Hand-over note after the visit to a firm that hires out packing equipment.

They want a six-axis collaborative palletizing arm, complete with support, gripper and operator panel. Hirers use it for a season, shift after shift, and crews who have never seen it move it between sites. We expect to build 1,200 a year.

**Work**
- Payload is 25 kg, gripper included. Cartons weigh up to 20 kg and measure 320 × 200 to 600 × 400 mm, up to 300 mm high. They stand tight together, so only their tops are free.
- It must set cartons down 1,400 mm from its turning centre, with carton tops from 0.45 to 1.7 m above the floor, at six a minute.
- People work beside it without a fence, so it must stop on contact.
- A carton must stay held if plant air or power fails.

**Site**
- Floor space is 1,200 × 800 mm, not counting the arm overhead. Mass is at most 330 kg, for the van's tail lift. Hirers allow drilling into their concrete floors.
- Halls are dusty and get hosed down. The arm must meet IP67; gripper and panel may be covered.
- Plant air is 6 bar, up to 250 l/min.
- The firm's controller stands apart. It supplies 200 V motor power, about 1 kW on average, 24 V and 12 V.
- Other tools must fit, so the tool face is ISO 9409-1-50-4-M6.
- Screen and stop button belong 1.0 to 1.4 m above the floor.

**Hard use**
- Nothing along the arm may catch on cartons.
- The depot must be able to change scraped outer parts and worn cables or hoses without taking joints apart.

**Cost**
Works cost should stay under €19,000 without the controller.

**Our means**
We have machining, sheet metal, welding, painting and assembly in house. Outside we can call on foundries, forges, moulders, extruders, rubber and foam converters, heat treaters, platers, circuit board makers and the usual drive and pneumatics suppliers.

# The design

**Where the shoulder has to stand**

I start from the set-down points. The gripper hangs plumb, and I allow 276 mm from the wrist's bending axis to the carton's top: 180 to the tool face and 96 of gripper. That axis must then work from 726 to 1,976 mm above the floor, at 1,400 mm radius.

An arm bolted straight to the floor has its shoulder at about 370 mm. Its two long links would have to add up to 2.1 m for the top layer. A lifting column would do it too, but adds a seventh drive and a guide that people can reach. A fixed pedestal of 950 mm puts the shoulder at 1,320, near the middle of the range. The farthest point is then 1,535 mm from the shoulder. I take 950 for the upper arm and 750 for the forearm, 1,700 in all, so the arm never works quite straight.

Without anchors the unit would tip. With estimated masses, the stretched arm and its load make about 980 N m at the shoulder, and a stop in 0.3 s adds about 720. Even on a footing 800 mm wide, that needs at least 120 kg of ballast, which takes the unit past 400 kg. So I use six M16 floor anchors in a 1,000 × 640 × 15 steel plate.

The pedestal is a bolted frame, 360 square, of four 75 mm aluminium posts with rails and gussets. A welded steel box would need both ends machined after welding, and a fork truck's dent would scrap it whole. Steel angles tie the posts' feet to each other and to the floor plate. The panel's post stands on the same plate.

**Six joints from three drives**

A parallelogram would let the elbow's motor sit down at the shoulder, but its rods open and close like scissors beside people. I use single-sided joints: the upper arm lies beside the shoulder, and the elbow brings the forearm back to the middle. The wrist is offset by 185 mm, so it can use the same kind of drive as the other joints.

Each drive has a frameless motor, strain wave reducer, crossed roller bearing, spring brake and absolute encoder round a hollow shaft. Six tailored sizes would save some weight. Three sizes used twice give 2,400 of each turned piece a year, and the cost aim decides for that.

- J2 needs 980 N m standing and 1,700 in a stop. The large drive gives 10.8 × 160 × 0.77 = 1,330 rated, and its reducer allows 2,390 at peak. The medium one, at 490, fails.
- J1 needs only about 720 N m to stop, but its bearing takes the same overturning moment, so it shares J2's drive.
- J3 carries about 350 N m. The medium drive gives 490 rated and 840 peak; the small one's 204 peak fails.
- J4 sees about 110 N m from the gripper and a 22 kg carton turned to its worst side. That is over the small drive's 87, so it gets the medium one, rated 300 here.
- J5 sees about 67 N m when a plumb load stops, against 87 rated. Held out level, the same carton asks about 99. To keep the wrist light, the controller must limit a full load's tilt; the firm has yet to say whether its other tools allow that.
- J6 only turns the carton, at about 10 N m.

The J2 brake holds 20 × 160 = 3,200 N m before losses.

To feel contact I could read motor current, but reducer friction hides small forces. Instead each reducer drives its link through a steel torque sensor with two gauge bridges. The large sensor's neck is 86 mm outside with a 2 mm wall. At 2,390 N m its shear is 2,390,000 / (2π × 42² × 2) = 108 MPa; 42CrMo4 with a yield of 550 MPa gives way in shear at about 317. Fatigue at the neck's sharp corners has to be worked out.

**Links that nothing catches on**

The links are smooth hollow shells of A356, sand cast on one core, with walls of 5 to 8 mm. Die casting can't draw a steel core out of these bent hollows. At the upper arm's closed waist, about 140 mm across, J2's peak torque makes only some 20 MPa, against a fatigue strength of about 60 in temper T6, which the drawing must call for. The rims round the cover openings still need a load test.

Slanted openings let a driver reach the screws that join each link to the next output. Six moulded PC-ABS covers close them, 3 mm thick. Steel sleeves take the screw force and stop each foam gasket at 1 mm.

From the base to the last joint, all cables and the air hose run inside, through drive tubes of 36, 25 and 14 mm bore. J4, J5 and J6 together turn 595° either way. At 360° a metre that takes 1.65 m of free length, so the hose, tool cable and J6's motor cable lie in four open turns in the forearm. The wrist leaves room only for bends of 3.2 diameters, so hose and tool cable are wearing parts there.

**Holding the carton from its top**

Clamps need free sides, so I use vacuum. A foam pad of 274 × 124 mm has 32 cells, each behind a valve that shuts if no carton covers it. At 0.55 bar the cells hold about 1,170 N against 216 N for 22 kg. Three ejectors take 3 × 65 = 195 l/min.

A stop from 2 m/s in 0.3 s pushes that carton sideways with 147 N. At 0.5 bar and a friction of 0.5 the pad resists (1,063 − 216) × 0.5, about 420 N. Tipping is closer: 147 × 0.15 = 22 N m against 847 × 0.062, about 52.

The supply valve is open without power. A 10 l receiver in the pedestal, behind a non-return valve, keeps the ejectors going for an estimated 11 s if plant air fails, enough to set the carton down, which takes about 3.

**Putting it together**

Motors, reducers, bearings, brakes, encoders, seals, connectors, ejector cartridges, air valves and the receiver are bought. Each drive is built, run in and calibrated on the bench. J1 goes into the base there, and its cables are plugged through a hatch underneath. On the pedestal its outer plugs go in, and a sheet hood closes over them. The arm then grows upward: drive into link, next link onto the output, harness threaded as each joint goes on. Only J4 is turned round: it sits in the forearm, and its output is bolted to the elbow. Covers and gripper come last.

For service, the motor plugs pass the drive tubes, so the harness can be drawn out through the cover openings. J4's short motor and encoder leads are the exception: no cover reaches their ends at the drive, so the forearm must come off.

**Against the brief**

- Payload, 25 kg: met with the tool plumb. A full load must stay within about 60° of plumb. The gripper's estimated 3 kg leaves 22 for the carton.
- Carton sizes: met; the gripper plate is 280 × 130 mm, inside the smallest top of 320 × 200.
- Set-down at 1,400 mm: met, with 1,604 mm at the lowest carton top and 1,579 at the highest.
- Six a minute: to be tested. Two 120° swings at 80°/s, four short strokes and the gripping add up to about 8 s, but the speed that is safe for contact is lower, and the vacuum vessel asked for below takes time to empty and fill.
- Stop on contact: to be tested; missed at 2 m/s, where the arm runs on for 2 × 0.3 / 2 = 0.3 m. Scanners must slow it before people are in reach, which costs rate; their places and fields have to be worked out from the arm's reach and stopping distance.
- Carton held: power failure to be tested. The open valve keeps the vacuum while plant air lasts, but the brakes alone may stop the arm harder than in 0.3 s. Missed if the site's compressor stops with it: the arm can't set the carton down before the receiver is empty. A battery beside the controller, sized from the peak currents, must power controller and arm through stop and set-down. Air failure alone to be tested. If a hose bursts behind the receiver, only trapped vacuum holds, so the carton's path must stay low. For the top layer the gripper needs a vacuum vessel, sized by leak tests within the 2 kg spare.
- Floor space: met, about 1,020 × 670 mm with the panel, of 1,200 × 800.
- Mass: met at an estimated 292 kg of 330.
- IP67 for the arm: to be tested. Gripper and panel need covers for hosing down.
- Air: met at 195 l/min of 250.
- 1 kW average: to be tested; the motors are wound for 200 V. Brakes, tool and panel run on 24 V, the boards on 12 V.
- Tool face: met for threads, bore, pin and outer Ø63. A plain Ø88 face would shut out tools that centre on the outside, so the flange has a raised Ø63 step, 6 mm high. Countersunk screws keep the rim round it flat.
- Panel: met, with the stop button at about 1,170 mm and the screen's middle at 1,265.
- Nothing to catch: met from the shoulder to the wrist, and at the base. There plugs and cables would stand out some 130 mm beyond the pedestal, so a smooth hood of 2 mm aluminium sheet covers them. Missed behind the tool face, where sockets stand out and a hose and a cable loop to the gripper. The flange needs a smooth shroud over them; its form has to be worked out with tighter bends for both, and with room for other tools' plugs.
- Depot repair: met for covers; to be tested for the trim rings at three joints. A closed ring would need its joint taken apart; these are slit, so the old one is cut off and a new one springs open sideways over the joint. The forearm's ring is strained most: its edge lies 2.6 mm from the wall's middle at a radius of 80, and opening it to its own width takes about 0.42 × 2.6 / 80 = 1.4%, against about 4% at the yield of PC-ABS, but the zero mark's flute opposite the slit raises it locally. Missed for the castings and J4's leads, which need a joint taken apart; drawing the harness to be tested. The forearm needs a cover behind J4; the opening's place and rim have to be worked out against the forearm's load. Would repainting scraped castings in place do?
- €19,000: not costed; suppliers' prices are needed before release. Shared drives, sand castings and the bolted profile frame serve it.
- A season of shifts: not shown. Reducer life has to be worked out from the torques of a full cycle, and the twisting cables and hose need an endurance test.
- Moving between sites: missed. The pedestal needs lifting points or fork pockets, and a folded pose in which it stands unanchored has to be worked out.

There are no hard stops. The controller alone limits travel. Beside people, its limits must be safety-rated, or J1 to J3 need stops. The firm must say whether they are. J1 and J2 turn 360° and J3 540°, so a fixed stop alone can't serve them, and trailing ones would have to be worked out.

The model that follows doesn't have the scanners, the battery, the vacuum vessel, the flange's shroud, the forearm's cover, the hosing covers or the lifting points yet. We won't release the arm before they are made, the sums and tests named above are passed and the firm has answered about the castings, its other tools' tilt and the controller's limits.

design.py (build123d, millimetres) builds the pieces and their assembly, and ends with product, the parts list, where each made piece names the folder of its shop programs. Part 1 of 5:

FILE: design.py
import functools
import math
from bisect import bisect
from types import SimpleNamespace

from build123d import *


# ---------------------------------------------------------------- axes and pose
SHOULDER_HEIGHT, UPPER_ARM, FOREARM, WRIST_OFFSET, FLANGE_REACH = 370, 950, 750, 185, 180
PEDESTAL_HEIGHT = 950
POSE = {"J1": 11, "J2": 7, "J3": -135, "J4": 0, "J5": -52, "J6": 11}  # from the arm stretched straight up

# ---------------------------------------------------------------- outer form
# Each link is drawn stretched upward and symmetric about x = 0, with its origin on its first axis.
SEAM = 1
J1_SEAM, J2_SEAM, J3_SEAM, J4_SEAM, J5_SEAM, J6_SEAM = 184, 180, 121, 170, 100, 88  # the faces that the drives are bolted to
SHOULDER_R, SHOULDER_DOME, SHOULDER_EDGE, SHOULDER_THROAT = 120, 230, 28, 24
SHOULDER_LEAN = 0.25  # the can's sides lean in at the top, so that its cover leaves the mould
# Tubes: (z, y0, y1, half width). Barrels: (y, z0, z1, half width), from the ball's centre to the seam.
UPPER_TUBE = [(0, 190, 416, 120), (120, 200, 404, 104), (300, 218, 392, 82), (520, 229, 384, 70), (740, 224, 394, 74), (870, 214, 410, 85), (950, 212, 416, 89)]
UPPER_BARRELS = [(303, -120, 120, 120), (180, -120, 120, 120)], [(314, 861, 1039, 89), (220, 865, 1035, 85), (120, 867, 1033, 83)]
ELBOW_TUBE = [(0, -91, 91, 91), (60, -87, 87, 87), (120, -83, 83, 83)]
ELBOW_BARREL = [(0, -91, 91, 91), (60, -86, 86, 86), (100, -83, 83, 83)]
FOREARM_TUBE = [(140, -82, 82, 82), (170, -81, 81, 81), (300, -73, 73, 72), (480, -65, 65, 63), (590, -64, 64, 64), (670, -71, 71, 71), (730, -79, 79, 76)]
FOREARM_BARREL = [(0, 648, 812, 76), (40, 668, 812, 70), (70, 686, 811, 63), (100, 690, 810, 60)]
WRIST_TUBE = [(-20, -67, 67, 63), (15, -64, 64, 64), (60, -58, 57, 58), (90, -56, 56, 56)]
WRIST_BARREL = [(0, -88, 48, 63), (-30, -81, 54, 64), (-55, -68, 59, 62), (-75, -61, 60, 60), (-90, -60, 60, 60)]
UPPER_THROATS, ELBOW_THROAT, FOREARM_THROAT, WRIST_THROAT = (16, 36), 18, 14, 12


def faired(rows):
    """The smooth curve through a table's rows, level at both ends and without overshoot."""
    keys = [r[0] for r in rows]
    rates = [[(v - u) / (b[0] - a[0]) for u, v in zip(a[1:], b[1:])] for a, b in zip(rows, rows[1:])]
    level = [0] * len(rates[0])
    slopes = [level, *([2 * p * q / (p + q) if p * q > 0 else 0 for p, q in zip(a, b)] for a, b in zip(rates, rates[1:])), level]

    def at(s):
        k = min(max(bisect(keys, s) - 1, 0), len(keys) - 2)
        h = keys[k + 1] - keys[k]
        t = min(max((s - keys[k]) / h, 0), 1)
        return [(1 + 2 * t) * (1 - t) ** 2 * a + t * (1 - t) ** 2 * h * p + t * t * (3 - 2 * t) * b + t * t * (t - 1) * h * q
                for a, b, p, q in zip(rows[k][1:], rows[k + 1][1:], slopes[k], slopes[k + 1])]
    return at


def blend(a, b, size):
    """The nearer of two surfaces, with their crease filled over size."""
    return min(a, b) - (max(size - abs(a - b), 0) ** 2 / (4 * size) if size > 0 else 0)


def bent_form(tube_rows, *bends):
    """Height of a point over a tapered tube that turns into a barrel, under a common ball, at one end or both.
    A bend is (barrel rows, way along z into the tube, throat radius)."""
    tube, barrels = faired(tube_rows), [faired(sorted(b[0])) for b in bends]

    def height(x, y, z):
        k = min(range(len(bends)), key=lambda i: abs(z - bends[i][0][0][1]))
        rows, up, throat = bends[k]
        ball_y, ball_z, ball_high = rows[0][0], (rows[0][1] + rows[0][2]) / 2, (rows[0][2] - rows[0][1]) / 2
        a, b, ball_deep = (z - ball_z) * up, (y - ball_y) * math.copysign(1, rows[1][0] - ball_y), tube(ball_z)[1] - ball_y
        (y0, y1, half), (z0, z1, r) = tube(z), barrels[k](y)
        along = (math.hypot(x / half, (2 * y - y0 - y1) / (y1 - y0), min(a, 0) / ball_high) - 1) * half
        across = (math.hypot(x / r, (2 * z - z0 - z1) / (z1 - z0), min(b, 0) / ball_deep) - 1) * r
        return blend(along, across, 1.2 * throat * min(math.sqrt(max(a, 0) * max(b, 0)) / r, 1))
    return height


def shoulder_form(x, y, z):
    """Height of a point over the domed can and its barrel; behind the axis the can's top runs out into the barrel."""
    r = SHOULDER_R
    crown = math.hypot(x, min(y, 0), max(z + SHOULDER_DOME - r, 0)) - SHOULDER_DOME
    side = math.hypot(x, y) if z < 0 else math.hypot(x, min(y, 0), math.sqrt(SHOULDER_LEAN) * z * x / r)
    can = -blend(r - side, -crown, SHOULDER_EDGE * min(max(z, 0) / 60, 1))
    barrel = math.hypot(x, min(y, 0), z) - r
    if z < 0:
        return blend(can, barrel, 1.2 * SHOULDER_THROAT * min(math.sqrt(max(y, 0) * -z) / r, 1))
    t = min(max(y / r, 0), 1)
    return can + (barrel - can) * t * t * (3 - 2 * t)


def reach(form, depth, start, way):
    """Where the line from start along way comes to lie depth under the form's surface."""
    near, far = 0, 320
    for _ in range(24):
        s = (near + far) / 2
        if form(start[0] + s * way[0], start[1] + s * way[1], start[2] + s * way[2]) < -depth:
            near = s
        else:
            far = s
    return Vector(start) + Vector(way) * s


def ring_points(form, depth, y, z, angle, count):
    """Half the form's outline in the plane through (y, z) that is turned by angle about x."""
    way = (0, math.cos(math.radians(angle)), math.sin(math.radians(angle)))
    first, last = reach(form, depth, (0, y, z), way), reach(form, depth, (0, y, z), [-v for v in way])
    middle, long = tuple((first + last) / 2), (first - last).length / 2
    wide = reach(form, depth, middle, (1, 0, 0)).X
    rays = [Vector(wide * math.sin(t), *(long * math.cos(t) * v for v in way[1:])).normalized() for t in (math.pi * k / count for k in range(1, count))]
    return [first, *(reach(form, depth, middle, tuple(ray)) for ray in rays), last]


def section(form, depth, y, z, angle, count):
    points = ring_points(form, depth, y, z, angle, count)
    ends = [Vector(way * 1.01 * p.X, 0, 0) for way, p in ((1, points[1]), (-1, points[-2]))]
    return Wire([Edge.make_spline(points, ends, parameters=list(range(count + 1)), scale=False)])


def steps(a, b, step):
    count = max(round(abs(b - a) / step), 1)
    return [a + (b - a) * k / count for k in range(count + 1)]


def fan(y, z, side, up, size, count=20):
    """Section planes round the bend at (y, z), from the tube to the barrel, hinged size from both axes and closest at the mitre."""
    planes = []
    for t in steps(-1, 1, 2 / count):
        turn = math.pi / 4 * (1 + 0.65 * t + 0.35 * t ** 3)
        run = size / max(math.cos(turn), math.sin(turn))
        planes.append((y + side * (size - run * math.cos(turn)), z + up * (size - run * math.sin(turn)), math.degrees(turn) * side * up))
    return planes


FORMS = {
    "shoulder": shoulder_form,
    "upper arm": bent_form(UPPER_TUBE, (UPPER_BARRELS[0], 1, UPPER_THROATS[0]), (UPPER_BARRELS[1], -1, UPPER_THROATS[1])),
    "elbow": bent_form(ELBOW_TUBE, (ELBOW_BARREL, 1, ELBOW_THROAT)),
    "forearm": bent_form(FOREARM_TUBE, (FOREARM_BARREL, -1, FOREARM_THROAT)),
    "wrist": bent_form(WRIST_TUBE, (WRIST_BARREL, 1, WRIST_THROAT)),
}
SECTIONS = {
    "shoulder": fan(0, 0, 1, -1, 208, 36),
    "upper arm": [*fan(312, 0, -1, 1, 170)[::-1], *((305, z, 0) for z in steps(200, 700, 38)), *fan(315, UPPER_ARM, -1, -1, 215, 24)],
    "elbow": fan(0, 0, 1, 1, 142, 24),
    "forearm": [*((0, z, 0) for z in steps(140, 590, 30)), *fan(0, FOREARM - 10, 1, -1, 124, 24)],
    "wrist": fan(0, -6, -1, 1, 116, 24),
}


@functools.cache
def skin(link, depth=0):
    """The link's outer body, or the body that lies depth inside it; it runs a little past both seams."""
    halves = [section(FORMS[link], depth, *plane, 20 if link == "shoulder" else 10) for plane in SECTIONS[link]]
    side = Shell.make_loft(halves).face()
    caps = [Face(Wire([half.edge(), half.edge().mirror(Plane.YZ)])) for half in (halves[0], halves[-1])]
    return Solid(Shell([side, side.mirror(Plane.YZ), *caps]))


# ---------------------------------------------------------------- shared features
PITCH = {2.5: 0.45, 3: 0.5, 4: 0.7, 5: 0.8, 6: 1, 8: 1.25, 10: 1.5, 12: 1.75, 16: 2}
CLEARANCE = {2.5: 2.9, 3: 3.4, 4: 4.5, 5: 5.5, 6: 6.6, 8: 9, 10: 11, 12: 13.5, 16: 17.5}
HEAD = {2.5: 4.5, 3: 5.5, 4: 7, 5: 8.5, 6: 10, 8: 13, 10: 16, 12: 18, 16: 24}
COUNTERBORE = {3: 6.5, 4: 8, 5: 10, 6: 11, 8: 15, 10: 18}
KEY_SIZE = {2.5: 2, 3: 2.5, 4: 3, 5: 4, 6: 5, 8: 6, 10: 8, 12: 10, 16: 14}
SLIP, LINK_SLIP, BOND, PRESS = 0.04, 0.08, 0.06, 0.02  # play of a turned pilot, a milled one and a bonded seat; a press fit's interference
CENTRING = 0.01  # play of each pilot that centres a reducer's parts or its motor; the flexspline's two leave it 0.02 of run-out, and the wave generator's as much as a root sum square
BEARING_PRESS, BEARING_SLIP = 0.01, 0.02  # the thin C3 bearings and the wave generator are k5 on their shaft; the front bearing is M5 in its plate, and the rear one floats in G6
LEAD, BREAK = 0.6, 0.4  # lead-in and edge chamfers
FACE_CORD, FACE_GROOVE = 2, (3, 1.5)  # an O-ring between two bolted faces, and the width and depth of its groove
ON_FOOT = (Align.CENTER, Align.CENTER, Align.MIN)
HANGING = (Align.CENTER, Align.CENTER, Align.MAX)
FLIP, TO_X, TO_Y = Rot(180, 0, 0), Rot(0, 90, 0), Rot(-90, 0, 0)  # turn z to -z, +x and +y


def chamfered(corners):
    """A half section's corners (d, z) or (d, z, chamfer) as points (r, z)."""
    spots, points = [Vector(c[0] / 2, c[1]) for c in corners], []
    for k, corner in enumerate(corners):
        size = corner[2] if len(corner) > 2 else 0
        around = (spots[k - 1], spots[(k + 1) % len(spots)])
        points += [spots[k] + (other - spots[k]).normalized() * size for other in around] if size else [spots[k]]
    return [(p.X, p.Y) for k, p in enumerate(points) if (p - points[k - 1]).length > 1e-6]


def half_section(corners):
    with BuildSketch(Plane.XZ, mode=Mode.PRIVATE) as sketch:
        with BuildLine():
            Polyline(*chamfered(corners), close=True)
        make_face()
    return sketch.sketch


def tube_section(bore, outside, low, high, edge=0):
    return [(bore, high, edge * bool(bore)), (outside, high, edge), (outside, low, edge), (bore, low, edge * bool(bore))]


def turned(corners):
    with BuildPart(mode=Mode.PRIVATE) as body:
        revolve(half_section(corners), Axis.Z)
    return body.part


def face_groove(bore):
    """The groove for an O-ring of that bore, in a face on z = 0."""
    return tube_section(bore + FACE_CORD - FACE_GROOVE[0], bore + FACE_CORD + FACE_GROOVE[0], -FACE_GROOVE[1], 0)


def bolts(circle, size, count, length=0):
    return SimpleNamespace(circle=circle, size=size, count=count, length=length)


def around(pattern, z, under=False, turn=0, count=None):
    """The places of a bolt circle on the face at z, each with its z pointing out of that face."""
    count = count or pattern.count
    return [Rot(0, 0, turn + 360 * k / count) * Pos(pattern.circle / 2, 0, z) * Rot(180 * under, 0, 0) for k in range(count)]


def holes(kind, d, depth, places, through=False, pitch=None):
    """A row of like holes: "drill", "ream", "tap" (depth is the thread's), "flat" (a counterbore) or "sink"."""
    pitch = pitch or (PITCH[d] if kind == "tap" else 0)
    return SimpleNamespace(kind=kind, d=d, depth=depth, places=places, through=through, pitch=pitch, core=round(d - pitch + 0.001, 1))


def hole_section(row):
    point = lambda d, z: [(d, z), (0, z - 0.3 * d)]
    if row.kind == "sink":
        return [(0, 0), (row.d, 0), (0, -row.d / 2)]
    if row.through or row.kind == "flat":
        return tube_section(0, row.d, -row.depth, 0)
    if row.kind == "drill":
        return [(0, 0), (row.d, 0), *point(row.d, -row.depth)]
    core, further = (row.core, 2.5 * row.pitch) if row.kind == "tap" else (round(row.d - 0.2, 1), 1)
    return [(0, 0), (row.d, 0), (row.d, -row.depth), (core, -row.depth), *point(core, -row.depth - further)]


def drilled(rows):
    return [place * form for row in rows for form in [turned(hole_section(row)).solid()] for place in row.places]


def turned_piece(corners, rows=()):
    with BuildPart() as piece:
        revolve(half_section(corners), Axis.Z)
        if rows:
            add(drilled(rows), mode=Mode.SUBTRACT)
    return piece.part


def plate_piece(outline, thickness, rows=()):
    with BuildPart() as piece:
        extrude(outline, thickness, dir=(0, 0, 1))
        if rows:
            add(drilled(rows), mode=Mode.SUBTRACT)
    return piece.part


def make_cap_screw(d, length, in_view):  # ISO 4762; only a head in view has its chamfer
    with BuildPart() as screw:
        revolve(half_section([(0, d), (HEAD[d], d, in_view * d / 10), (HEAD[d], 0), (d, 0), (d, -length), (0, -length)]), Axis.Z)
        with BuildSketch(Plane.XY.offset(d)):
            RegularPolygon(KEY_SIZE[d] / 2, 6, major_radius=False)
        extrude(amount=-0.55 * d, mode=Mode.SUBTRACT)
    return screw.part


def make_countersunk_screw(d, length):  # ISO 10642
    with BuildPart() as screw:
        revolve(half_section([(0, 0), (2.24 * d, 0), (d, -0.62 * d), (d, -length), (0, -length)]), Axis.Z)
        with BuildSketch():
            RegularPolygon(0.3125 * d, 6, major_radius=False)
        extrude(amount=-0.4 * d, mode=Mode.SUBTRACT)
    return screw.part


def make_nut(d, flats, height):  # ISO 4032
    with BuildPart() as nut:
        with BuildSketch():
            RegularPolygon(flats / 2, 6, major_radius=False)
            Circle(d / 2, mode=Mode.SUBTRACT)
        extrude(amount=height)
    return nut.part


def make_dowel(d, length):  # ISO 2338
    return turned_piece(tube_section(0, d, 0, length, d / 10))


def make_sleeve(bore, outside, length):
    return turned_piece(tube_section(bore, outside, 0, length))


def make_o_ring(bore, cord):
    """Its cord is drawn as an octagon"""
    with BuildPart() as ring:
        with BuildSketch(Plane.XZ), Locations(((bore + cord) / 2, 0)):
            RegularPolygon(cord / 2, 8, major_radius=False, rotation=22.5)
        revolve(axis=Axis.Z)
    return ring.part


# ---------------------------------------------------------------- drives
def drive(**sizes):
    s = SimpleNamespace(**sizes)
    s.bearing_top, s.bearing_foot = -s.brim, -s.brim - s.bearing[2]
    s.collar_top, s.screw_seat, s.split = -s.pilot - 1, -s.brim + s.clamp_rim, -s.brim - 1.5
    s.hub_foot = s.bearing_foot - s.hub_shoulder
    s.cup_top = s.hub_foot - 1
    s.gear_back = s.cup_top - s.cup
    s.gear_front = s.gear_back + s.gear_width
    s.plate_back = s.gear_back - s.plate_rim
    s.sleeve_end = s.plate_back + 1
    s.recess = 0.75 * s.cord
    s.seal_front = s.gear_back - s.recess
    s.seal_back = s.seal_front - s.shaft_seal[2]
    s.front_bearing = s.seal_back - SEAL_SHOULDER - SEAL_RELIEF
    s.stack_front = s.gear_back - s.nose
    s.stack_back = s.stack_front - s.stack
    s.rear_bearing = s.stack_back - s.overhang - s.lead_room
    s.motor_back = s.rear_bearing - s.shaft_bearing[2] - WAVE_SPRING - REAR_LIP
    s.brake_back = s.motor_back - s.brake[1]
    s.deck = s.brake_back - REAR_PLATE
    s.shaft_end = s.deck - 1 - ENCODER_WIDTH
    s.guide_back = s.deck - GUIDE_SPACER - GUIDE_SHEET
    s.tube_end = s.guide_back + GUIDE_SHEET - GUIDE_SEAT + 0.5
    s.clip_back = s.gear_front
    s.tip = s.clip_back + s.clip[1] + 3
    s.pocket = s.neck - 2 * s.neck_wall
    s.floor = s.cup_top + s.sensor_hub
    s.tube_seat, s.tube_tail = s.tube[1] + 0.4, s.tube[1] - 0.2
    s.rebate = s.o_ring + 2 * s.cord
    s.socket_z = s.rear_bearing + s.socket[3] / 2 + 0.2
    s.half_step = 180 / s.link.count, 180 / s.mount.count
    return s


REAR_PLATE, ENCODER_WIDTH, AIR_GAP, HUB_PLAY, STEM_WALL = 4, 8, 0.6, 0.02, 0.7
CLAMP_GAP = 0.1  # under the clamp ring, so that the screws draw on the split outer ring; the gear housing's face is ground to leave it over the measured ring, whose width may be as much under
# The hub's face is ground this far under the measured width of its inner ring. The sensor's brim seats on the hub, which takes the link screws' force;
# the ring keeps 65 kN of their 444 (large) and 44 of 184 (medium), and the root of the hub's lip 220 and 270 MPa
RING_SQUEEZE = 0.01
DOWEL_FLOAT = 0.5  # the hub's dowel passes the sensor in a radial slot, this much longer than wide, so that it only clocks what the pilot centres
SEAL_SHOULDER, SEAL_RELIEF, WAVE_SPRING, REAR_LIP = 1, 0.5, 1.5, 1.5
TUBE_COLLAR, TUBE_TONGUE, HARNESS_TIE, HARNESS_TIE_HEAD = 2, 8, (4.8, 1.3), (6, 4, 6)
GUIDE_TURNS, GUIDE_SPACER, GUIDE_SHEET, GUIDE_ARM, GUIDE_SEAT, GUIDE_PLAY, GUIDE_MOUTH = (108, 318), 11, 6, 9, 3, 0.2, 2
SCALE_WIDTH, SET_SCREW, DIMPLE = 3, (3, 5), (3.2, 0.5)
SOCKET_EAR, EARTH_SEAT = (7, 2), (9, 0.5)
LARGE = drive(
    name="Large", stand=74, flange=227, spigot=199, mount=bolts(213, 8, 12, 80), clamp_screw=20, seat=30, dowel=8,
    link=bolts(104, 10, 12, 50), washer=(10.5, 25, 4), link_web=15, link_hole=76, pilot=3, keeper=(6, 20), dowels=(32, 16), face_ring=130,
    bearing=(120, 180, 25), brim=17, clamp_rim=5, collar=196, seal=(140, 160, 10), seal_lead=3, hub_shoulder=5, hub_root=1.2, hub_bore=88, neck=86, neck_wall=2, sensor_hub=16,
    gear_size=58, gear=195, gear_width=25, pitch=147, cup=65, boss=(46, 93, 12), flex=bolts(68, 12, 10, 25), gear_screws=bolts(175, 8, 12, 60),
    cavity=154, o_ring=156, cord=2.5, plate_rim=9, nose=21.5, motor=(98, 116, 150), stack=30, overhang=7.5, lead_room=7.5, phase_lead=2.4, poles=42, case=160, case_flange=8,
    shaft_bearing=(60, 78, 10), shaft_seal=(60, 72, 7), journal=55, shaft_bore=42, key=(6, 20), clip=(52, 2), tube=(36, 40), tube_head=44, bundle=26, tube_seal=(40, 47, 4),
    brake=(140, 22), brake_screws=bolts(126, 5, 3, 35), encoder=81, deck_d=140, socket=(22, 14, 16, 8), amps=25, cable=7.5)
MEDIUM = drive(
    name="Medium", stand=50, flange=156, spigot=138, mount=bolts(147, 5, 12, 55), clamp_screw=12, seat=20, dowel=5,
    link=bolts(77, 8, 8, 40), washer=(8.4, 21, 4), link_web=12, link_hole=50, pilot=3, keeper=(5, 16), dowels=(24, 12), face_ring=90,
    bearing=(90, 130, 16), brim=13, clamp_rim=4, collar=136, seal=(100, 116, 7), seal_lead=2.5, hub_shoulder=4, hub_root=0.8, hub_bore=64, neck=62, neck_wall=1.5, sensor_hub=10,
    gear_size=40, gear=135, gear_width=17, pitch=101.6, cup=46, boss=(32, 64, 8), flex=bolts(50, 8, 10, 16), gear_screws=bolts(120, 6, 12, 40),
    cavity=105, o_ring=106, cord=2, plate_rim=6, nose=17, motor=(62, 75, 100), stack=25, overhang=6, lead_room=6, phase_lead=1.9, poles=28, case=107, case_flange=6,
    shaft_bearing=(50, 65, 7), shaft_seal=(50, 60, 5), journal=45, shaft_bore=30, key=(5, 12), clip=(42.5, 1.75), tube=(25, 28), tube_head=31, bundle=22, tube_seal=(28, 35, 4),
    brake=(100, 20), brake_screws=bolts(86, 4, 3, 30), encoder=64, deck_d=110, socket=(18, 12, 14, 7), amps=14, cable=6.5)
SMALL = drive(
    name="Small", stand=25, flange=106, spigot=88, mount=bolts(98, 4, 8, 25), clamp_screw=10, seat=15, dowel=4,
    link=bolts(51, 5, 8, 30), washer=(5.3, 12, 2), link_web=9, link_hole=32, pilot=2, keeper=(3, 12), dowels=(20, 10), face_ring=60,
    bearing=(60, 90, 13), brim=10, clamp_rim=3, collar=89, seal=(70, 84, 6), seal_lead=1.5, hub_shoulder=3, hub_root=0.6, hub_bore=41, neck=39, neck_wall=1, sensor_hub=8,
    gear_size=25, gear=85, gear_width=10, pitch=63.5, cup=32, boss=(20, 40, 6), flex=bolts(30, 6, 8, 12), gear_screws=bolts(75, 4, 8, 25),
    cavity=65, o_ring=66, cord=1.2, plate_rim=5, nose=19, motor=(33, 43, 60), stack=25, overhang=4.5, lead_room=4, phase_lead=1.2, poles=20, case=66, case_flange=4,
    shaft_bearing=(30, 42, 7), shaft_seal=(30, 38, 4), journal=28, shaft_bore=18, key=(3, 8), clip=(26.6, 1.5), tube=(14, 16), tube_head=19, bundle=12, tube_seal=(16, 22, 3),
    brake=(62, 16), brake_screws=bolts(51, 3, 3, 25), encoder=41, deck_d=84, socket=(10, 8, 12, 5), amps=6, cable=4.5)
BOARD_TURN, READER_TURN, SOCKET_TURN, WAY_TURN = 30, 150, 210, 270  # round the rear plate; the harness comes by at WAY_TURN
BOARD_OUTLINE = [(1.5, -28), (10.5, -28), (20.5, -10), (20.5, 10), (10.5, 28), (1.5, 28)]  # from the encoder ring's rim
BOARD_HOLES, BOARD_THICKNESS, BOARD_SPACER = [(6, -23.5), (6, 23.5)], 1.6, 5
BOARD_PORTS = {"bus in": (5, 9.5), "bus out": (5, -9.5), "encoder": (11, -11.5), "spare": (11, 12), "bridge 1": (17, 4.2), "bridge 2": (17, -4.2)}
TIE_MOUNT, BUS, BUS_TIE = (6, 2, 8), 4.5, (2.5, 1)  # width, thickness and height of the angle that the bus is tied to above a plug; the bus's diameter; its tie's section
READER, READER_SCREWS, READER_EAR = (12, 11, 10), [(8, -9), (8, 9)], 2.5
READER_GAP = 0.3  # set with a feeler, in the play of the reader's screw holes


def pilot_groove(s):
    """Root diameter, upper and lower side of the O-ring groove that seals the drive into its link."""
    return round(s.spigot - 1.6 * s.cord), -s.stand - 3, -s.stand - 3 - 1.35 * s.cord


def gear_housing_section(s):
    """One bore in its sleeve centres both the circular spline and the motor plate; it is ground in one holding with the bearing's H6 seat and the face under the clamp ring."""
    root, upper, lower = pilot_groove(s)
    outer, bore, foot, relief = s.spigot - LINK_SLIP, s.gear + CENTRING, s.sleeve_end, (s.bearing[0] + s.bearing[1]) / 2 + 6
    return [(s.bearing[1], s.split - CLAMP_GAP, LEAD), (s.flange, s.split - CLAMP_GAP, BREAK), (s.flange, -s.stand, BREAK), (outer, -s.stand), (outer, upper), (root, upper), (root, lower),
            (outer, lower), (outer, foot, LEAD), (bore, foot, BREAK), (bore, s.gear_front), (s.rebate, s.gear_front), (s.rebate, s.gear_front + s.recess),
            (s.cavity, s.gear_front + s.recess), (s.cavity, s.hub_foot - 0.5), (relief, s.hub_foot - 0.5), (relief, s.bearing_foot, BREAK), (s.bearing[1], s.bearing_foot)]


def clamp_screw_places(s, z):
    return around(s.mount, z, turn=s.half_step[1], count=4)


def mount_dowel_places(s, z, under=False):
    return around(s.mount, z, under, -s.half_step[1], 1)


def gear_housing_holes(s):
    grip, top = s.gear_screws.length - s.case_flange - s.plate_rim - s.gear_width, s.split - CLAMP_GAP
    return [holes("drill", CLEARANCE[s.mount.size], top + s.stand, around(s.mount, top), True),
            holes("tap", s.mount.size, s.clamp_screw - s.clamp_rim + 0.5, clamp_screw_places(s, top)),
            holes("tap", s.gear_screws.size, grip + 2, around(s.gear_screws, s.gear_front, True)),
            holes("ream", s.dowel + 0.03, s.dowels[1] / 2 + 0.5, mount_dowel_places(s, -s.stand, True))]


def make_gear_housing(s):
    return turned_piece(gear_housing_section(s), gear_housing_holes(s))


def clamp_ring_section(s):
    shoulder, seal_foot = (s.bearing[0] + s.bearing[1]) / 2 + 3, s.collar_top - s.seal[2]
    return [(s.seal[1], s.collar_top, LEAD), (s.collar, s.collar_top, BREAK), (s.collar, s.screw_seat), (s.flange, s.screw_seat, BREAK), (s.flange, s.split, BREAK),
            (s.bearing[1] + SLIP, s.split, BREAK), (s.bearing[1] + SLIP, s.bearing_top), (shoulder, s.bearing_top), (shoulder, seal_foot), (s.seal[1], seal_foot)]


def clamp_ring_holes(s):
    return [holes("drill", CLEARANCE[s.mount.size], s.screw_seat - s.split, around(s.mount, s.screw_seat) + clamp_screw_places(s, s.screw_seat), True)]


def make_clamp_ring(s):
    return turned_piece(clamp_ring_section(s), clamp_ring_holes(s))


def keeper_places(s, z):
    return around(s.link, z, turn=s.half_step[0], count=2)


def link_dowel_places(s, z, under=False):
    return around(s.link, z, under, 90 + s.half_step[0], 1)


def output_hub_section(s):
    top = s.bearing_top - RING_SQUEEZE
    return [(s.hub_bore, top, LEAD), (s.bearing[0], top, LEAD), (s.bearing[0], s.bearing_foot), (s.seal[0], s.bearing_foot, BREAK),
            (s.seal[0], s.hub_foot, BREAK), (s.hub_bore, s.hub_foot, BREAK)]


def dowel_depth(s):
    return (s.dowels[0] - s.brim) / 2


def output_hub_holes(s):
    top = s.bearing_top - RING_SQUEEZE
    return [holes("tap", s.link.size, top - s.hub_foot, around(s.link, top), True),
            holes("tap", s.keeper[0], s.keeper[1] - s.brim + s.keeper[0] + 3, keeper_places(s, top)),
            holes("ream", s.dowel, dowel_depth(s) - RING_SQUEEZE, link_dowel_places(s, top))]


def make_output_hub(s):
    with BuildPart() as hub:
        revolve(half_section(output_hub_section(s)), Axis.Z)
        fillet(hub.edges().filter_by(GeomType.CIRCLE).sort_by_distance((s.bearing[0] / 2, 0, s.bearing_foot))[0], s.hub_root)
        add(drilled(output_hub_holes(s)), mode=Mode.SUBTRACT)
    return hub.part


def torque_sensor_section(s):
    """A hat: the brim clamps the bearing's inner ring and carries the link, the thin neck twists, the crown takes the flexspline.
    It enters the output seal from the air side, over the cone under its brim."""
    pilot, spigot = s.hub_bore - CENTRING, s.boss[0] - CENTRING
    return [(s.pocket, 0, LEAD), (s.seal[0], 0, LEAD), (s.seal[0], s.bearing_top + s.seal_lead), (s.seal[0] - s.seal_lead, s.bearing_top), (pilot, s.bearing_top),
            (pilot, s.bearing_top - 3, BREAK), (s.neck, s.bearing_top - 3), (s.neck, s.cup_top, BREAK), (spigot, s.cup_top), (spigot, s.cup_top - 3, BREAK),
            (s.tube_seat, s.cup_top - 3, BREAK), (s.tube_seat, s.floor, BREAK), (s.pocket, s.floor)]


def torque_sensor_holes(s):
    return [holes("drill", CLEARANCE[s.link.size], s.brim, around(s.link, 0), True),
            holes("drill", CLEARANCE[s.keeper[0]], s.brim, keeper_places(s, 0), True),
            holes("flat", COUNTERBORE[s.keeper[0]], s.keeper[0] + 1, keeper_places(s, 0)),
            holes("tap", s.flex.size, s.sensor_hub, around(s.flex, s.cup_top, True), True)]


def torque_sensor_slot(s):
    width = s.dowel + 0.03
    with BuildSketch(mode=Mode.PRIVATE) as slot:
        with Locations(link_dowel_places(s, 0)):
            SlotOverall(width + DOWEL_FLOAT, width)
    return slot.sketch


def make_torque_sensor(s):
    with BuildPart() as sensor:
        revolve(half_section(torque_sensor_section(s)), Axis.Z)
        revolve(half_section(face_groove(s.face_ring)), Axis.Z, mode=Mode.SUBTRACT)
        add(drilled(torque_sensor_holes(s)), mode=Mode.SUBTRACT)
        extrude(torque_sensor_slot(s), -s.brim, mode=Mode.SUBTRACT)
    return sensor.part


def make_strain_gauge(s):
    """A full shear bridge on its foil, bonded inside the sensor's neck; its lead is bonded to the wall beside it."""
    with BuildPart() as gauge:
        revolve(half_section(tube_section(s.pocket - 1.2, s.pocket - BOND, s.floor + 1.5, s.floor + 7.5)), Axis.Z, math.degrees(20 / s.pocket))
    return gauge.part


def motor_plate_section(s):
    """Steel, so that its fits stay when hot: its rim, the motor's pilot and the front bearing's seat are ground in one holding. That bearing is pressed into it and locates the rotor;
    the seal stands on a shoulder of its own, clear of the bearing."""
    foot, hub, seat = s.front_bearing - s.shaft_bearing[2], s.shaft_bearing[1] + 7, s.shaft_bearing[1] - BEARING_PRESS
    pilot, throat, relief = s.motor[2] + BOND - CENTRING, (s.shaft_seal[0] + s.shaft_seal[1]) / 2, s.front_bearing + SEAL_RELIEF
    return [(s.gear, s.gear_back, BREAK), (s.gear, s.plate_back, BREAK), (pilot, s.plate_back), (pilot, s.plate_back - 2, BREAK),
            (hub, s.plate_back - 2), (hub, foot, BREAK), (seat, foot, LEAD), (seat, s.front_bearing), (s.shaft_seal[1], s.front_bearing), (s.shaft_seal[1], relief),
            (throat, relief), (throat, s.seal_back), (s.shaft_seal[1], s.seal_back), (s.shaft_seal[1], s.seal_front, LEAD), (s.rebate, s.seal_front), (s.rebate, s.gear_back)]


def motor_plate_holes(s):
    return [holes("drill", CLEARANCE[s.gear_screws.size], s.plate_rim, around(s.gear_screws, s.gear_back), True)]


def make_motor_plate(s):
    return turned_piece(motor_plate_section(s), motor_plate_holes(s))


def motor_housing_section(s):
    """The rear bearing floats in its seat, on a wave spring. The phase leads leave the winding's rear face, and have a room behind it that the socket's hole opens into."""
    bore, flange_back, seat, lip = s.motor[2] + BOND, s.plate_back - s.case_flange, s.shaft_bearing[1] + BEARING_SLIP, s.motor_back + REAR_LIP
    return [(bore, s.plate_back, LEAD), (s.gear, s.plate_back, BREAK), (s.gear, flange_back, BREAK), (s.case, flange_back), (s.case, s.motor_back, 1),
            (s.shaft_bearing[1] - 4, s.motor_back, BREAK), (s.shaft_bearing[1] - 4, lip), (seat, lip), (seat, s.rear_bearing, LEAD), (s.motor[2] - 3, s.rear_bearing),
            (s.motor[2] - 3, s.stack_back), (bore, s.stack_back)]


def socket_place(s):
    return Rot(0, 0, SOCKET_TURN) * Pos(s.case / 2, 0, s.socket_z)


def beside_socket(s, arc, out=0):
    """On the housing's end wall, that far round from the socket's side; z points outward and x to the rear."""
    turn = SOCKET_TURN - math.degrees((s.socket[0] / 2 + arc) / (s.case / 2))
    return Rot(0, 0, turn) * Pos(s.case / 2 + out, 0, s.rear_bearing - 4.5) * TO_X


def socket_screw_place(s, out=0):
    return beside_socket(s, SOCKET_EAR[0] / 2, out)


def earth_place(s, out=0):
    return beside_socket(s, SOCKET_EAR[0] + EARTH_SEAT[0], out - EARTH_SEAT[1])


def motor_housing_holes(s):
    return [holes("drill", CLEARANCE[s.gear_screws.size], s.case_flange, around(s.gear_screws, s.plate_back), True),
            holes("tap", s.brake_screws.size, s.rear_bearing - s.motor_back, around(s.brake_screws, s.motor_back, True, 90), True),
            holes("flat", *EARTH_SEAT, [earth_place(s, EARTH_SEAT[1])]), holes("tap", 4, 7.2, [earth_place(s)]),
            holes("drill", s.socket[3], (s.case - s.motor[2]) / 2 + 2, [socket_place(s) * TO_X], True), holes("tap", 3, 7.2, [socket_screw_place(s)])]


def make_motor_housing(s):
    return turned_piece(motor_housing_section(s), motor_housing_holes(s))


def rotor_shaft_section(s):
    cam, journal, seat, drum, collar = s.journal + BEARING_PRESS, s.journal - HUB_PLAY, s.shaft_bearing[0] + BEARING_PRESS, s.motor[0] - BOND, s.motor[0] + 4
    shoulder, front = min(s.shaft_bearing[0] + 5, drum), s.front_bearing - s.shaft_bearing[2]
    groove, lead, (_, recess, deep) = s.clip_back + s.clip[1] + 0.1, min(LEAD, (seat - journal) / 5), s.tube_seal
    return [(s.shaft_bore, s.tip - deep), (recess, s.tip - deep), (recess, s.tip, BREAK), (cam, s.tip, LEAD), (cam, groove), (s.clip[0], groove), (s.clip[0], s.clip_back), (cam, s.clip_back),
            (cam, s.gear_back), (seat, s.gear_back, lead), (seat, front), (shoulder, front), (shoulder, s.stack_front + 0.5), (drum, s.stack_front + 0.5, BREAK * (drum > shoulder)),
            (drum, s.stack_back), (collar, s.stack_back), (collar, s.stack_back - 2.5, BREAK), (shoulder, s.stack_back - 2.5), (shoulder, s.rear_bearing), (seat, s.rear_bearing),
            (seat, s.motor_back - 1, lead), (journal, s.motor_back - 1), (journal, s.shaft_end, LEAD), (s.shaft_bore, s.shaft_end, LEAD)]


def key_places(s):
    """The floors of the wave generator's and the brake's keyways; z points outward and x along the shaft."""
    return [Pos(s.journal / 2 - 0.6 * s.key[0], 0, z) * TO_X for z in (s.gear_back + s.gear_width / 2, s.motor_back - 1.5 - s.brake[1] / 2)]


def make_key(s):  # DIN 6885 A
    with BuildPart() as key:
        with BuildSketch():
            SlotOverall(s.key[1], s.key[0])
        extrude(amount=s.key[0])
    return key.part


def set_screw_places(s, r):
    """In the encoder ring's hub, a quarter turn apart; the first enters the shaft's dimple, so that the ring goes back at the same angle."""
    return [Rot(0, 0, turn) * Pos(r, 0, s.shaft_end + (ENCODER_WIDTH - SCALE_WIDTH) / 2) * TO_X for turn in (0, 90)]


def rotor_shaft_holes(s):
    return [holes("flat", *DIMPLE, set_screw_places(s, s.journal / 2)[:1])]


def make_rotor_shaft(s):
    with BuildPart() as shaft:
        revolve(half_section(rotor_shaft_section(s)), Axis.Z)
        with BuildSketch(*key_places(s)):
            SlotOverall(s.key[1], s.key[0])
        extrude(amount=s.key[0], mode=Mode.SUBTRACT)
        add(drilled(rotor_shaft_holes(s)), mode=Mode.SUBTRACT)
    return shaft.part


def make_wave_spring(s):
    """Drawn as a plain ring of its fitted height"""
    return make_sleeve(s.shaft_bearing[1] - 4, s.shaft_bearing[1] - 0.4, WAVE_SPRING)


def tube_track(s):
    """Front and rear end of the ground length that the seal in the shaft's tip runs on."""
    return s.cup_top - 4, s.tip - 10


def cable_tube_section(s):
    """Keeps the harness off the turning shaft. It is pressed into the sensor up to its collar; its tail leads the shaft's seal on, and runs in the harness guide."""
    (bore, track), top, (front, rear), seat = s.tube, s.floor + TUBE_COLLAR + TUBE_TONGUE, tube_track(s), s.tube_seat + PRESS
    return [(bore, top, 0.3), (s.tube_head, top, 0.3), (s.tube_head, s.floor), (seat, s.floor), (seat, front + 1), (track, front), (track, rear), (s.tube_tail, rear - 2),
            (s.tube_tail, s.tube_end + 1), ((bore + track) / 2, s.tube_end), (bore, s.tube_end, 0.2)]


def make_cable_tube(s):
    with BuildPart() as tube:
        revolve(half_section(cable_tube_section(s)), Axis.Z)
        with Locations((0, 0, s.floor + TUBE_COLLAR)):  # half the head is left as a tongue that the harness is tied to
            Box(s.tube_head + 2, s.tube_head, TUBE_TONGUE, align=(Align.CENTER, Align.MAX, Align.MIN), mode=Mode.SUBTRACT)
    return tube.part


def make_harness_tie(s):
    """Drawn tight round the tube's tongue and the harness's rubber sleeve."""
    (width, thick), wide, deep = HARNESS_TIE, s.tube_head / 2, s.tube[0] / 2
    with BuildPart() as tie:
        with BuildSketch():
            for band, mode in ((thick, Mode.ADD), (0, Mode.SUBTRACT)):
                with BuildLine():
                    CenterArc((0, 0), wide + band, 0, 180)
                    ThreePointArc((-wide - band, 0), (0, -deep - band), (wide + band, 0))
                make_face(mode=mode)
        extrude(amount=width / 2, both=True)
        with Locations((0, -deep - thick / 2, 0)):
            Box(*HARNESS_TIE_HEAD, align=(Align.CENTER, Align.MAX, Align.CENTER))
    return tie.part


def on_deck(s, turn, spots, z):
    """Places behind the rear plate, given from the encoder ring's rim."""
    return [Rot(0, 0, turn) * Pos(s.encoder / 2 + x, y, z) * FLIP for x, y in spots]


def guide_places(s, z):
    return [Rot(0, 0, turn) * Pos(s.deck_d / 2 - 5.5, 0, z) * FLIP for turn in GUIDE_TURNS]


def harness_guide_outline(s):
    with BuildSketch(mode=Mode.PRIVATE) as outline:
        Circle(s.tube[0] / 2 + 6)
        for place in guide_places(s, 0):
            spot = place.position
            with Locations(Pos(spot / 2) * Rot(0, 0, math.degrees(math.atan2(spot.Y, spot.X)))):
                SlotCenterToCenter(spot.length, GUIDE_ARM)
        Circle(s.tube[0] / 2, mode=Mode.SUBTRACT)
    return outline.sketch


def make_harness_guide(s):
    """Carries the tube's tail, and keeps the harness off its edge with a rounded mouth."""
    with BuildPart() as guide:
        extrude(harness_guide_outline(s), GUIDE_SHEET)
        fillet(guide.edges().group_by(Axis.Z)[0].sort_by_distance((0, 0, 0))[0], GUIDE_MOUTH)
        add(drilled(harness_guide_holes(s)), mode=Mode.SUBTRACT)
    return guide.part


def harness_guide_holes(s):
    return [holes("drill", CLEARANCE[3], GUIDE_SHEET, guide_places(s, 0), True), holes("flat", s.tube_tail + GUIDE_PLAY, GUIDE_SEAT, [Pos(0, 0, GUIDE_SHEET)])]


def rear_plate_outline(s):
    with BuildSketch(mode=Mode.PRIVATE) as outline:
        Circle(s.deck_d / 2)
        for turn in (SOCKET_TURN, WAY_TURN):
            with PolarLocations(s.brake_screws.circle / 2 + 1.5 * s.brake_screws.size + 20, 1, turn):
                Rectangle(40, s.deck_d, mode=Mode.SUBTRACT)
        Circle(s.journal / 2 + 6, mode=Mode.SUBTRACT)
        with PolarLocations(s.brake_screws.circle / 2, s.brake_screws.count, 90):
            Circle(CLEARANCE[s.brake_screws.size] / 2, mode=Mode.SUBTRACT)
    return outline.sketch


def rear_plate_holes(s):
    board = on_deck(s, BOARD_TURN, BOARD_HOLES, 0) * (s is not MEDIUM)  # J3 and J4 carry no board
    return [holes("tap", 3, REAR_PLATE, board + on_deck(s, READER_TURN, READER_SCREWS, 0) + guide_places(s, 0), True)]


def make_rear_plate(s):
    return plate_piece(rear_plate_outline(s), REAR_PLATE, rear_plate_holes(s))


def make_board(outline, mounts):
    with BuildPart() as board:
        with BuildSketch():
            Polygon(*outline, align=None)
            with Locations(*mounts):
                Circle(1.6, mode=Mode.SUBTRACT)
        extrude(amount=BOARD_THICKNESS)
    return board.part


def make_sensor_board():
    return make_board(BOARD_OUTLINE, BOARD_HOLES)


def tie_mount_place(port):
    """On the board's screw next to that port, with x toward the cable."""
    hole, way = min(((Vector(hole), Vector(BOARD_PORTS[port]) - Vector(hole)) for hole in BOARD_HOLES), key=lambda pair: pair[1].length)
    return Pos(hole) * Rot(0, 0, math.degrees(math.atan2(way.Y, way.X)))


def tie_mount_reach():
    """From the screw to the face that the cable lies on."""
    return round(math.dist(BOARD_HOLES[0], BOARD_PORTS["bus out"]) - BUS / 2, 1)


def make_tie_mount():
    width, thick, high = TIE_MOUNT
    with BuildPart() as mount:
        with BuildSketch():
            Circle(width / 2)
            Rectangle(tie_mount_reach(), width, align=(Align.MIN, Align.CENTER))
        extrude(amount=thick)
        with Locations((tie_mount_reach() - thick / 2, 0, 0)):
            Box(thick, width, high, align=ON_FOOT)
        Hole(1.6)
    return mount.part


def make_bus_tie():
    """Drawn tight round the mount's upright, whose face is x = 0, and the cable."""
    (width, thick, _), (band, strap) = TIE_MOUNT, BUS_TIE
    with BuildPart() as tie:
        with BuildSketch():
            for grow, mode in ((strap, Mode.ADD), (0, Mode.SUBTRACT)):
                with BuildLine():
                    half, back = width / 2 + grow, -thick - grow
                    Polyline((BUS - width / 2, half), (back, half), (back, -half), (BUS - width / 2, -half))
                    CenterArc((BUS - width / 2, 0), half, -90, 180)
                make_face(mode=mode)
        extrude(amount=band / 2, both=True)
        with Locations((-thick - strap / 2, 0, 0)):
            Box(4, 4.5, 4, align=(Align.MAX, Align.CENTER, Align.CENTER))
    return tie.part


def make_bearing_ring(size, outer, rollers=False):
    """One ring of a bearing on z = 0; the row of balls or crossed rollers is drawn as a ridge on the inner ring"""
    bore, outside, width = size
    pitch, mid, edge = (bore + outside) / 2, width / 2, max(width / 20, 0.5)
    half = 0.27 * width if rollers else 0.13 * (outside - bore)
    gap = 0.5 if rollers else half
    track = lambda land, crest: [(land, mid - (crest - land) / 2), (crest, mid), (land, mid + (crest - land) / 2)]
    if outer:
        return turned_piece([(pitch + gap, 0), (outside, 0, edge), (outside, width, edge), (pitch + gap, width), *track(pitch + gap, pitch + 2 * half + 0.3)[::-1]])
    return turned_piece([(bore, 0, edge), (pitch - gap, 0), *track(pitch - gap, pitch + 2 * half), (pitch - gap, width), (bore, width, edge)])


def make_lip_seal(size):
    """The air side lies on z = 0 and the sprung lip faces +z."""
    bore, outside, width = size
    shape = [(0.93, 0), (1, 0.1), (1, 0.9), (0.93, 1), (0.74, 1), (0.74, 0.28), (0.38, 0.28), (0.38, 0.95), (0, 0.72), (0.2, 0)]
    return turned_piece([(bore + a * (outside - bore), b * width) for a, b in shape])


def make_circular_spline(s):
    rows = [holes("drill", CLEARANCE[s.gear_screws.size], s.gear_width, around(s.gear_screws, s.gear_front), True)]
    return turned_piece(tube_section(s.pitch + 0.2, s.gear, s.gear_back, s.gear_front, LEAD), rows)


def make_flexspline(s):
    outside, wall, top, (bore, boss, thick) = s.pitch - 0.6, 0.012 * s.pitch, s.cup_top, s.boss
    rows = [holes("drill", CLEARANCE[s.flex.size], thick, around(s.flex, top), True)]
    return turned_piece([(bore, top, LEAD), (boss, top), (boss, top - wall), (outside - wall, top - wall, 3 * wall), (outside - wall, s.gear_front + wall), (outside, s.gear_front),
                         (outside, s.gear_back), (outside - 3 * wall, s.gear_back), (outside - 3 * wall, top - 2 * wall, 2.5 * wall), (boss, top - 2 * wall), (boss, top - thick), (bore, top - thick)], rows)


def hub_keyway(s, low, high):
    return Solid.make_box(s.journal / 2 + 0.4 * s.key[0] + 0.2, s.key[0] + SLIP, high - low, Plane((0, -(s.key[0] + SLIP) / 2, low)))


def make_wave_generator(s):
    """Ordered without its coupling, bored and keyed for the hollow shaft; its ellipse is drawn round, and its thin bearing's balls as their groove"""
    ball, track = 0.07 * s.pitch, 0.41 * s.pitch
    with BuildPart() as cam:
        revolve(half_section(tube_section(s.journal, 0.95 * s.pitch, s.gear_back, s.gear_front, BREAK)), Axis.Z)
        revolve(half_section(tube_section(2 * track - ball, 2 * track + ball, s.gear_back, s.gear_back + s.gear_width / 2)), Axis.Z, mode=Mode.SUBTRACT)
        add(hub_keyway(s, s.gear_back, s.gear_front), mode=Mode.SUBTRACT)
    return cam.part


def make_circlip(s):  # DIN 471
    with BuildPart() as clip:
        with BuildSketch(Plane.XY.offset(s.clip_back)):
            Circle(s.clip[0] / 2 + 2.2 * s.clip[1])
            Circle(s.clip[0] / 2, mode=Mode.SUBTRACT)
            with Locations((-s.clip[0] / 2, 0)):
                Rectangle(6 * s.clip[1], 2 * s.clip[1], mode=Mode.SUBTRACT)
        extrude(amount=s.clip[1])
    return clip.part


def make_stator(s):
    return turned_piece(tube_section(*s.motor[1:], s.stack_back, s.stack_front, BREAK))


def make_end_winding(s):
    return turned_piece(tube_section(s.motor[1] + 1.5, s.motor[2] - 5, 0, s.overhang))

def make_rotor(s):
    with BuildPart() as rotor:
        revolve(half_section(tube_section(s.motor[0], s.motor[1] - 2 * AIR_GAP, s.stack_back, s.stack_front, BREAK)), Axis.Z)
        with Locations((0, 0, s.stack_back)), PolarLocations(s.motor[1] / 2 - AIR_GAP, s.poles):
            Box(3, 1, s.stack, align=ON_FOOT, mode=Mode.SUBTRACT)  # gaps between the magnets
    return rotor.part


def brake_disc_size(s):
    """Diameter, front and back of the friction disc."""
    return s.brake_screws.circle - 2.6 * s.brake_screws.size, s.motor_back - 2.6, s.motor_back - 0.3 * s.brake[1]


def make_brake_body(s):
    disc, front, back = brake_disc_size(s)
    bore, coil = s.journal + 10, back - 0.15 * s.brake[1]
    rows = [holes("drill", CLEARANCE[s.brake_screws.size], s.brake[1], around(s.brake_screws, s.motor_back, turn=90), True)]
    return turned_piece([(bore, s.motor_back), (s.brake[0], s.motor_back), (s.brake[0], coil), (s.brake[0] - 2, coil), (s.brake[0] - 2, coil - 0.5), (s.brake[0], coil - 0.5),
                         (s.brake[0], s.brake_back), (bore, s.brake_back), (bore, back - 0.1), (disc + 1, back - 0.1), (disc + 1, front + 0.1), (bore, front + 0.1)], rows)


def make_brake_disc(s):
    (disc, front, back), hub = brake_disc_size(s), s.journal + 8
    with BuildPart() as rotor:
        revolve(half_section([(s.journal, s.motor_back - 1, BREAK), (hub, s.motor_back - 1), (hub, front), (disc, front), (disc, back), (hub, back),
                              (hub, s.deck - 1), (s.journal, s.deck - 1)]), Axis.Z)
        add(hub_keyway(s, s.deck - 1, s.motor_back - 1), mode=Mode.SUBTRACT)
    return rotor.part


def make_encoder_ring(s):
    """The magnetic scale lies next to the rear plate, and the hub behind it takes two set screws."""
    face, hub = s.deck - 1, s.journal + 2 * SET_SCREW[1] + 1
    section = [(s.journal, face, BREAK), (s.encoder, face), (s.encoder, face - SCALE_WIDTH), (hub, face - SCALE_WIDTH), (hub, s.shaft_end), (s.journal, s.shaft_end)]
    return turned_piece(section, [holes("tap", SET_SCREW[0], SET_SCREW[1] + 1, set_screw_places(s, hub / 2), True)])


def make_set_screw(d, length):  # ISO 4026
    with BuildPart() as screw:
        revolve(half_section([(0, 0), (d, 0, 0.1 * d), (d, -length, d / 6), (0, -length)]), Axis.Z)
        with BuildSketch():
            RegularPolygon(d / 4, 6, major_radius=False)
        extrude(amount=-2 * d / 3, mode=Mode.SUBTRACT)
    return screw.part


def make_earth_lug():
    """Lies flat on z = 0, with its crimp barrel toward -x."""
    with BuildPart() as lug:
        with BuildSketch():
            Circle(4)
            Rectangle(6, 3, align=(Align.MAX, Align.CENTER))
            Circle(2.15, mode=Mode.SUBTRACT)
        extrude(amount=1)
        with Locations(Pos(-5, 0, 2) * TO_X):
            Cylinder(1.8, 7, align=HANGING)
    return lug.part


def make_encoder_reader():
    """Stands on z = 0, with the encoder ring's rim at x = 0."""
    with BuildPart() as reader:
        with Locations((READER_GAP + READER[0] / 2, 0, 0)):
            Box(*READER, align=ON_FOOT)
        with BuildSketch(), Locations((READER_SCREWS[0][0], 0)):
            SlotCenterToCenter(2 * READER_SCREWS[1][1], 7, rotation=90)
        extrude(amount=READER_EAR)
        with Locations(*READER_SCREWS):
            Hole(CLEARANCE[3] / 2)
    return reader.part


def make_motor_socket(s):
    """Its saddle sits on the motor housing at x = 0, held by the screw in its ear, and its mouth faces -z.
    The winding's leads are drawn out through the wall as the stator goes in; they pass its hollow stem, which lines the hole's edge, and are crimped outside."""
    (wide, high, long, stem), (ear, thick), here = s.socket, SOCKET_EAR, socket_place(s).inverse()
    with BuildPart() as socket:
        with Locations((high / 2 - 1, 0, 0)):
            Box(high + 2, wide, long)
        with Locations(here * socket_screw_place(s, thick)):
            with Locations((-2, 1, 0)):
                Box(ear + 4, ear + 2, 2 * thick, align=HANGING)
            Hole(CLEARANCE[3] / 2, 2 * thick)
        with Locations((-s.case / 2, 0, 0)):
            Cylinder(s.case / 2, 4 * long, mode=Mode.SUBTRACT)
        with Locations(Pos(1, 0, 0) * Rot(0, -90, 0)):
            Cylinder((stem - BOND) / 2, (s.case - s.motor[2]) / 2 + 2.8, align=ON_FOOT)
            Cylinder(stem / 2 - STEM_WALL, s.case / 2, align=ON_FOOT, mode=Mode.SUBTRACT)
        add(plug_room(s), mode=Mode.SUBTRACT)
    return socket.part


def plug_room(s):
    """The keyed mouth that takes a motor plug's nose, and the room of its grip."""
    wide, high, long, _ = s.socket
    with BuildPart(mode=Mode.PRIVATE) as room:
        with Locations((high / 2, 0, -long / 2)):
            Box(high - 2, wide - 2, long / 2, align=ON_FOOT)
            Box(high + 5, wide + 0.4, long, align=HANGING)
        with Locations((high - 1.5, wide / 4, -long / 2)):
            Box(1, 2, long / 2, align=ON_FOOT, mode=Mode.SUBTRACT)
    return room.part


def make_motor_plug(s):
    """Passes the cable tube of the joint before it; its latch lies within this outline and isn't drawn"""
    wide, high, long, _ = s.socket
    with BuildPart() as plug:
        with Locations((high / 2, 0, -long / 2)):
            Box(high, wide, long / 2, align=HANGING)
            Box(high - 2.1, wide - 2.1, long / 2, align=ON_FOOT)
        with Locations((high - 1.5, wide / 4, -long / 2)):
            Box(1.2, 2.2, long / 2, align=ON_FOOT, mode=Mode.SUBTRACT)
    return plug.part


# ---------------------------------------------------------------- links
def joint(size, holder, driven, face, way, shift=(0, 0, 0)):
    """A drive whose flange lies on face in the link that holds it; shift is the driven link's origin in that link."""
    seat = Pos(*face) * way * Pos(0, 0, size.stand)
    return SimpleNamespace(size=size, holder=holder, driven=driven, seat=seat, output=Pos(*shift).inverse() * seat)


JOINTS = {
    "J1": joint(LARGE, "base", "shoulder", (0, 0, J1_SEAM), Rot(0, 0, 0), (0, 0, SHOULDER_HEIGHT)),
    "J2": joint(LARGE, "shoulder", "upper arm", (0, J2_SEAM, 0), TO_Y * Rot(0, 0, 180)),
    "J3": joint(MEDIUM, "upper arm", "elbow", (0, J3_SEAM, UPPER_ARM), TO_Y * FLIP, (0, 0, UPPER_ARM)),
    "J4": joint(MEDIUM, "forearm", "elbow", (0, 0, J4_SEAM), FLIP),
    "J5": joint(SMALL, "forearm", "wrist", (0, J5_SEAM, FOREARM), TO_Y * Rot(0, 0, 180), (0, WRIST_OFFSET, FOREARM)),
    "J6": joint(SMALL, "wrist", "flange", (0, 0, J6_SEAM), Rot(0, 0, 0), (0, 0, FLANGE_REACH)),
}
RINGED = ("J4", "J6")  # a ring hides these drives' flanges; at the others the driven link's skirt does
WALL = {"shoulder": 8, "upper arm": 8, "elbow": 7, "forearm": 6, "wrist": 5}
SKIRT_PLAY, SKIRT_WALL, SPOT_FACE, CAST_FILLET = 3, 7, 2, 3
RIM_WIDTH, RIM_DEPTH, RIM_BOSS, RIM_BOSS_DEPTH = 11, 9, 12, 18
# A knurled steel top hat, pressed into the cover, takes each screw's force; its brim enters a pilot in the rim. The foam is stuck to the cover, and squeezed to GASKET
GASKET, COVER_FOAM, GASKET_STOP, STOP_PILOT = 1, 1.5, (4.2, 8, 5.56), (8.4, 1)
COVER_WALL, COVER_SCREW, COVER_HOLE, COVER_SCREW_INSET, COVER_SEAT, COVER_DRAFT = 3, (4, 12), 5.5, 8, 3, 1
SIDE_SCREWS, SIDE_SCREW_INSET = (195, 345), 5.5  # the shoulder cover's sides are steep: these two screws lie nearer the skin, in flutes that rise from the seam
# Covers: link, a point (y, z) of the rim's plane, its normal's angle from +y toward +z, and the screws' angles from +x.
COVERS = {
    "Shoulder": ("shoulder", (0, 12), 135, (*SIDE_SCREWS, 52, 128, 242, 298)),
    "Lower arm": ("upper arm", (352, 0), -20, (90, 22, 158, 228, 312)),
    "Upper arm": ("upper arm", (310, UPPER_ARM), 39, (42, 138, 222, 318)),
    "Elbow": ("elbow", (0, -16), 225, (58, 122, 225, 315)),
    "Forearm": ("forearm", (0, 730), 147, (35, 145, 205, 335, 270)),
    "Wrist": ("wrist", (2, 0), -41, (30, 150, 225, 315)),
}
LENS_AT, LENS_SIZE, LENS_PLAY, LAMP_AT, LAMP_HEIGHT, LAMP_BOSSES = -12, (134, 34), 0.3, -28, 101, [(-26, 0), (26, 0)]
LAMP_OUTLINE = [(-31, -9), (31, -9), (31, 9), (-31, 9)]
STANDOFFS, STANDOFF = [(0, -72), (-63, 35), (69, 21)], (4, 15, 8)  # on the upper arm's web at J2
ELBOW_WEBS = {axis: JOINTS[axis].output * Pos(0, 0, MEDIUM.link_web) for axis in ("J3", "J4")}
ELBOW_BOARDS = {axis: web * Pos(49, 0) for axis, web in ELBOW_WEBS.items()}
# No cover reaches the back of J4: its motor lead is plugged on the bench and comes through the tube to a coupler under the elbow's cover
COUPLER, COUPLER_PLUGS, COUPLER_SCREWS, COUPLER_EAR = (12, 42, 10), (-10.5, 10.5), (-25, 25), 2.5
COUPLER_PLACE, ELBOW_EARTH = ELBOW_WEBS["J4"] * Pos(-59, 0), ELBOW_WEBS["J4"] * Pos(-37, 44)
MARK = (2.5, 3)  # width and length of the flutes that face each other across a joint at its zero; they give the motor's turn, and the encoder the rest


def rim_plane(cover):
    _, (y, z), angle, _ = COVERS[cover]
    normal = Vector(0, math.cos(math.radians(angle)), math.sin(math.radians(angle)))
    return Plane((0, y, z), x_dir=(-math.copysign(1, normal.Y), 0, 0), z_dir=normal)


def rim_point(cover, depth, angle):
    """Where the line from the rim's middle at angle comes to lie depth under the skin, in the rim's plane."""
    plane = rim_plane(cover)
    way = plane.x_dir * math.cos(math.radians(angle)) + plane.y_dir * math.sin(math.radians(angle))
    return plane.to_local_coords(reach(FORMS[COVERS[cover][0]], depth, tuple(plane.origin), tuple(way)))


def rim_outline(cover, depth):
    return Face(Wire([Edge.make_spline([rim_point(cover, depth, 5 + angle) for angle in range(0, 360, 10)], periodic=True)]))


@functools.cache
def cover_screws(cover):
    inset = lambda angle: SIDE_SCREW_INSET if cover == "Shoulder" and angle in SIDE_SCREWS else COVER_SCREW_INSET
    return [(round(p.X), round(p.Y)) for p in (rim_point(cover, inset(angle), angle) for angle in COVERS[cover][3])]


def cover_screw_places(cover, z=0):
    return [rim_plane(cover).location * Pos(x, y, z) for x, y in cover_screws(cover)]


def lugs(cover, width):
    """A tongue round each screw that runs out to the skin."""
    with BuildSketch(mode=Mode.PRIVATE) as sketch:
        for x, y in cover_screws(cover):
            with Locations(Pos(x, y) * Rot(0, 0, math.degrees(math.atan2(y, x))) * Pos(12, 0)):
                SlotCenterToCenter(24, width)
    return sketch.sketch


def rim_opening(cover):
    with BuildSketch(mode=Mode.PRIVATE) as opening:
        add(rim_outline(cover, RIM_WIDTH))
        add(lugs(cover, RIM_BOSS), mode=Mode.SUBTRACT)
    return opening.sketch


def over_rim(cover, z):
    return rim_plane(cover).location * Solid.make_box(400, 440, 200, Plane((-200, -220, z)))


def covers_of(link):
    return [cover for cover in COVERS if COVERS[cover][0] == link]


def seats_of(link):
    return [j for j in JOINTS.values() if j.holder == link]


def outputs_of(link):
    return [j for j in JOINTS.values() if j.driven == link]


def mouth(j):
    """Where the driven link ends, measured from the output face."""
    return -j.size.pilot if j in [JOINTS[name] for name in RINGED] else SEAM - j.size.stand


def seat_face(j):
    return j.seat * Pos(0, 0, -j.size.stand)


def mouth_face(j):
    return j.output * Pos(0, 0, mouth(j)) * FLIP


def zero_mark(link, face):
    """A flute in the skin's +x side that begins on this end face."""
    r = round(reach(FORMS[link], 0, tuple(face.position), (1, 0, 0)).X, 1)
    return holes("flat", *MARK, [Pos(r, 0, 0) * face])


def link_marks(link):
    """Where a green ring lies at the seam, it has the fixed mark."""
    ringed = [JOINTS[name] for name in RINGED]
    return [zero_mark(link, face) for face in [*map(mouth_face, outputs_of(link)), *(seat_face(j) for j in seats_of(link) if j not in ringed)]]


def seat_section(s):
    """What is cut away where a drive's spigot goes into its link."""
    return [(0, -s.stand), (s.spigot + 2, -s.stand), (s.spigot, -s.stand - 1), (s.spigot, -s.stand - s.seat - 0.5), (0, -s.stand - s.seat - 0.5)]


def seat_holes(j):
    s = j.size
    grip = s.mount.length - s.screw_seat - s.stand
    return [holes("tap", s.mount.size, grip + 2 * PITCH[s.mount.size], [j.seat * p for p in around(s.mount, -s.stand)]),
            holes("ream", s.dowel, s.dowels[1] / 2, [j.seat * p for p in mount_dowel_places(s, -s.stand)])]
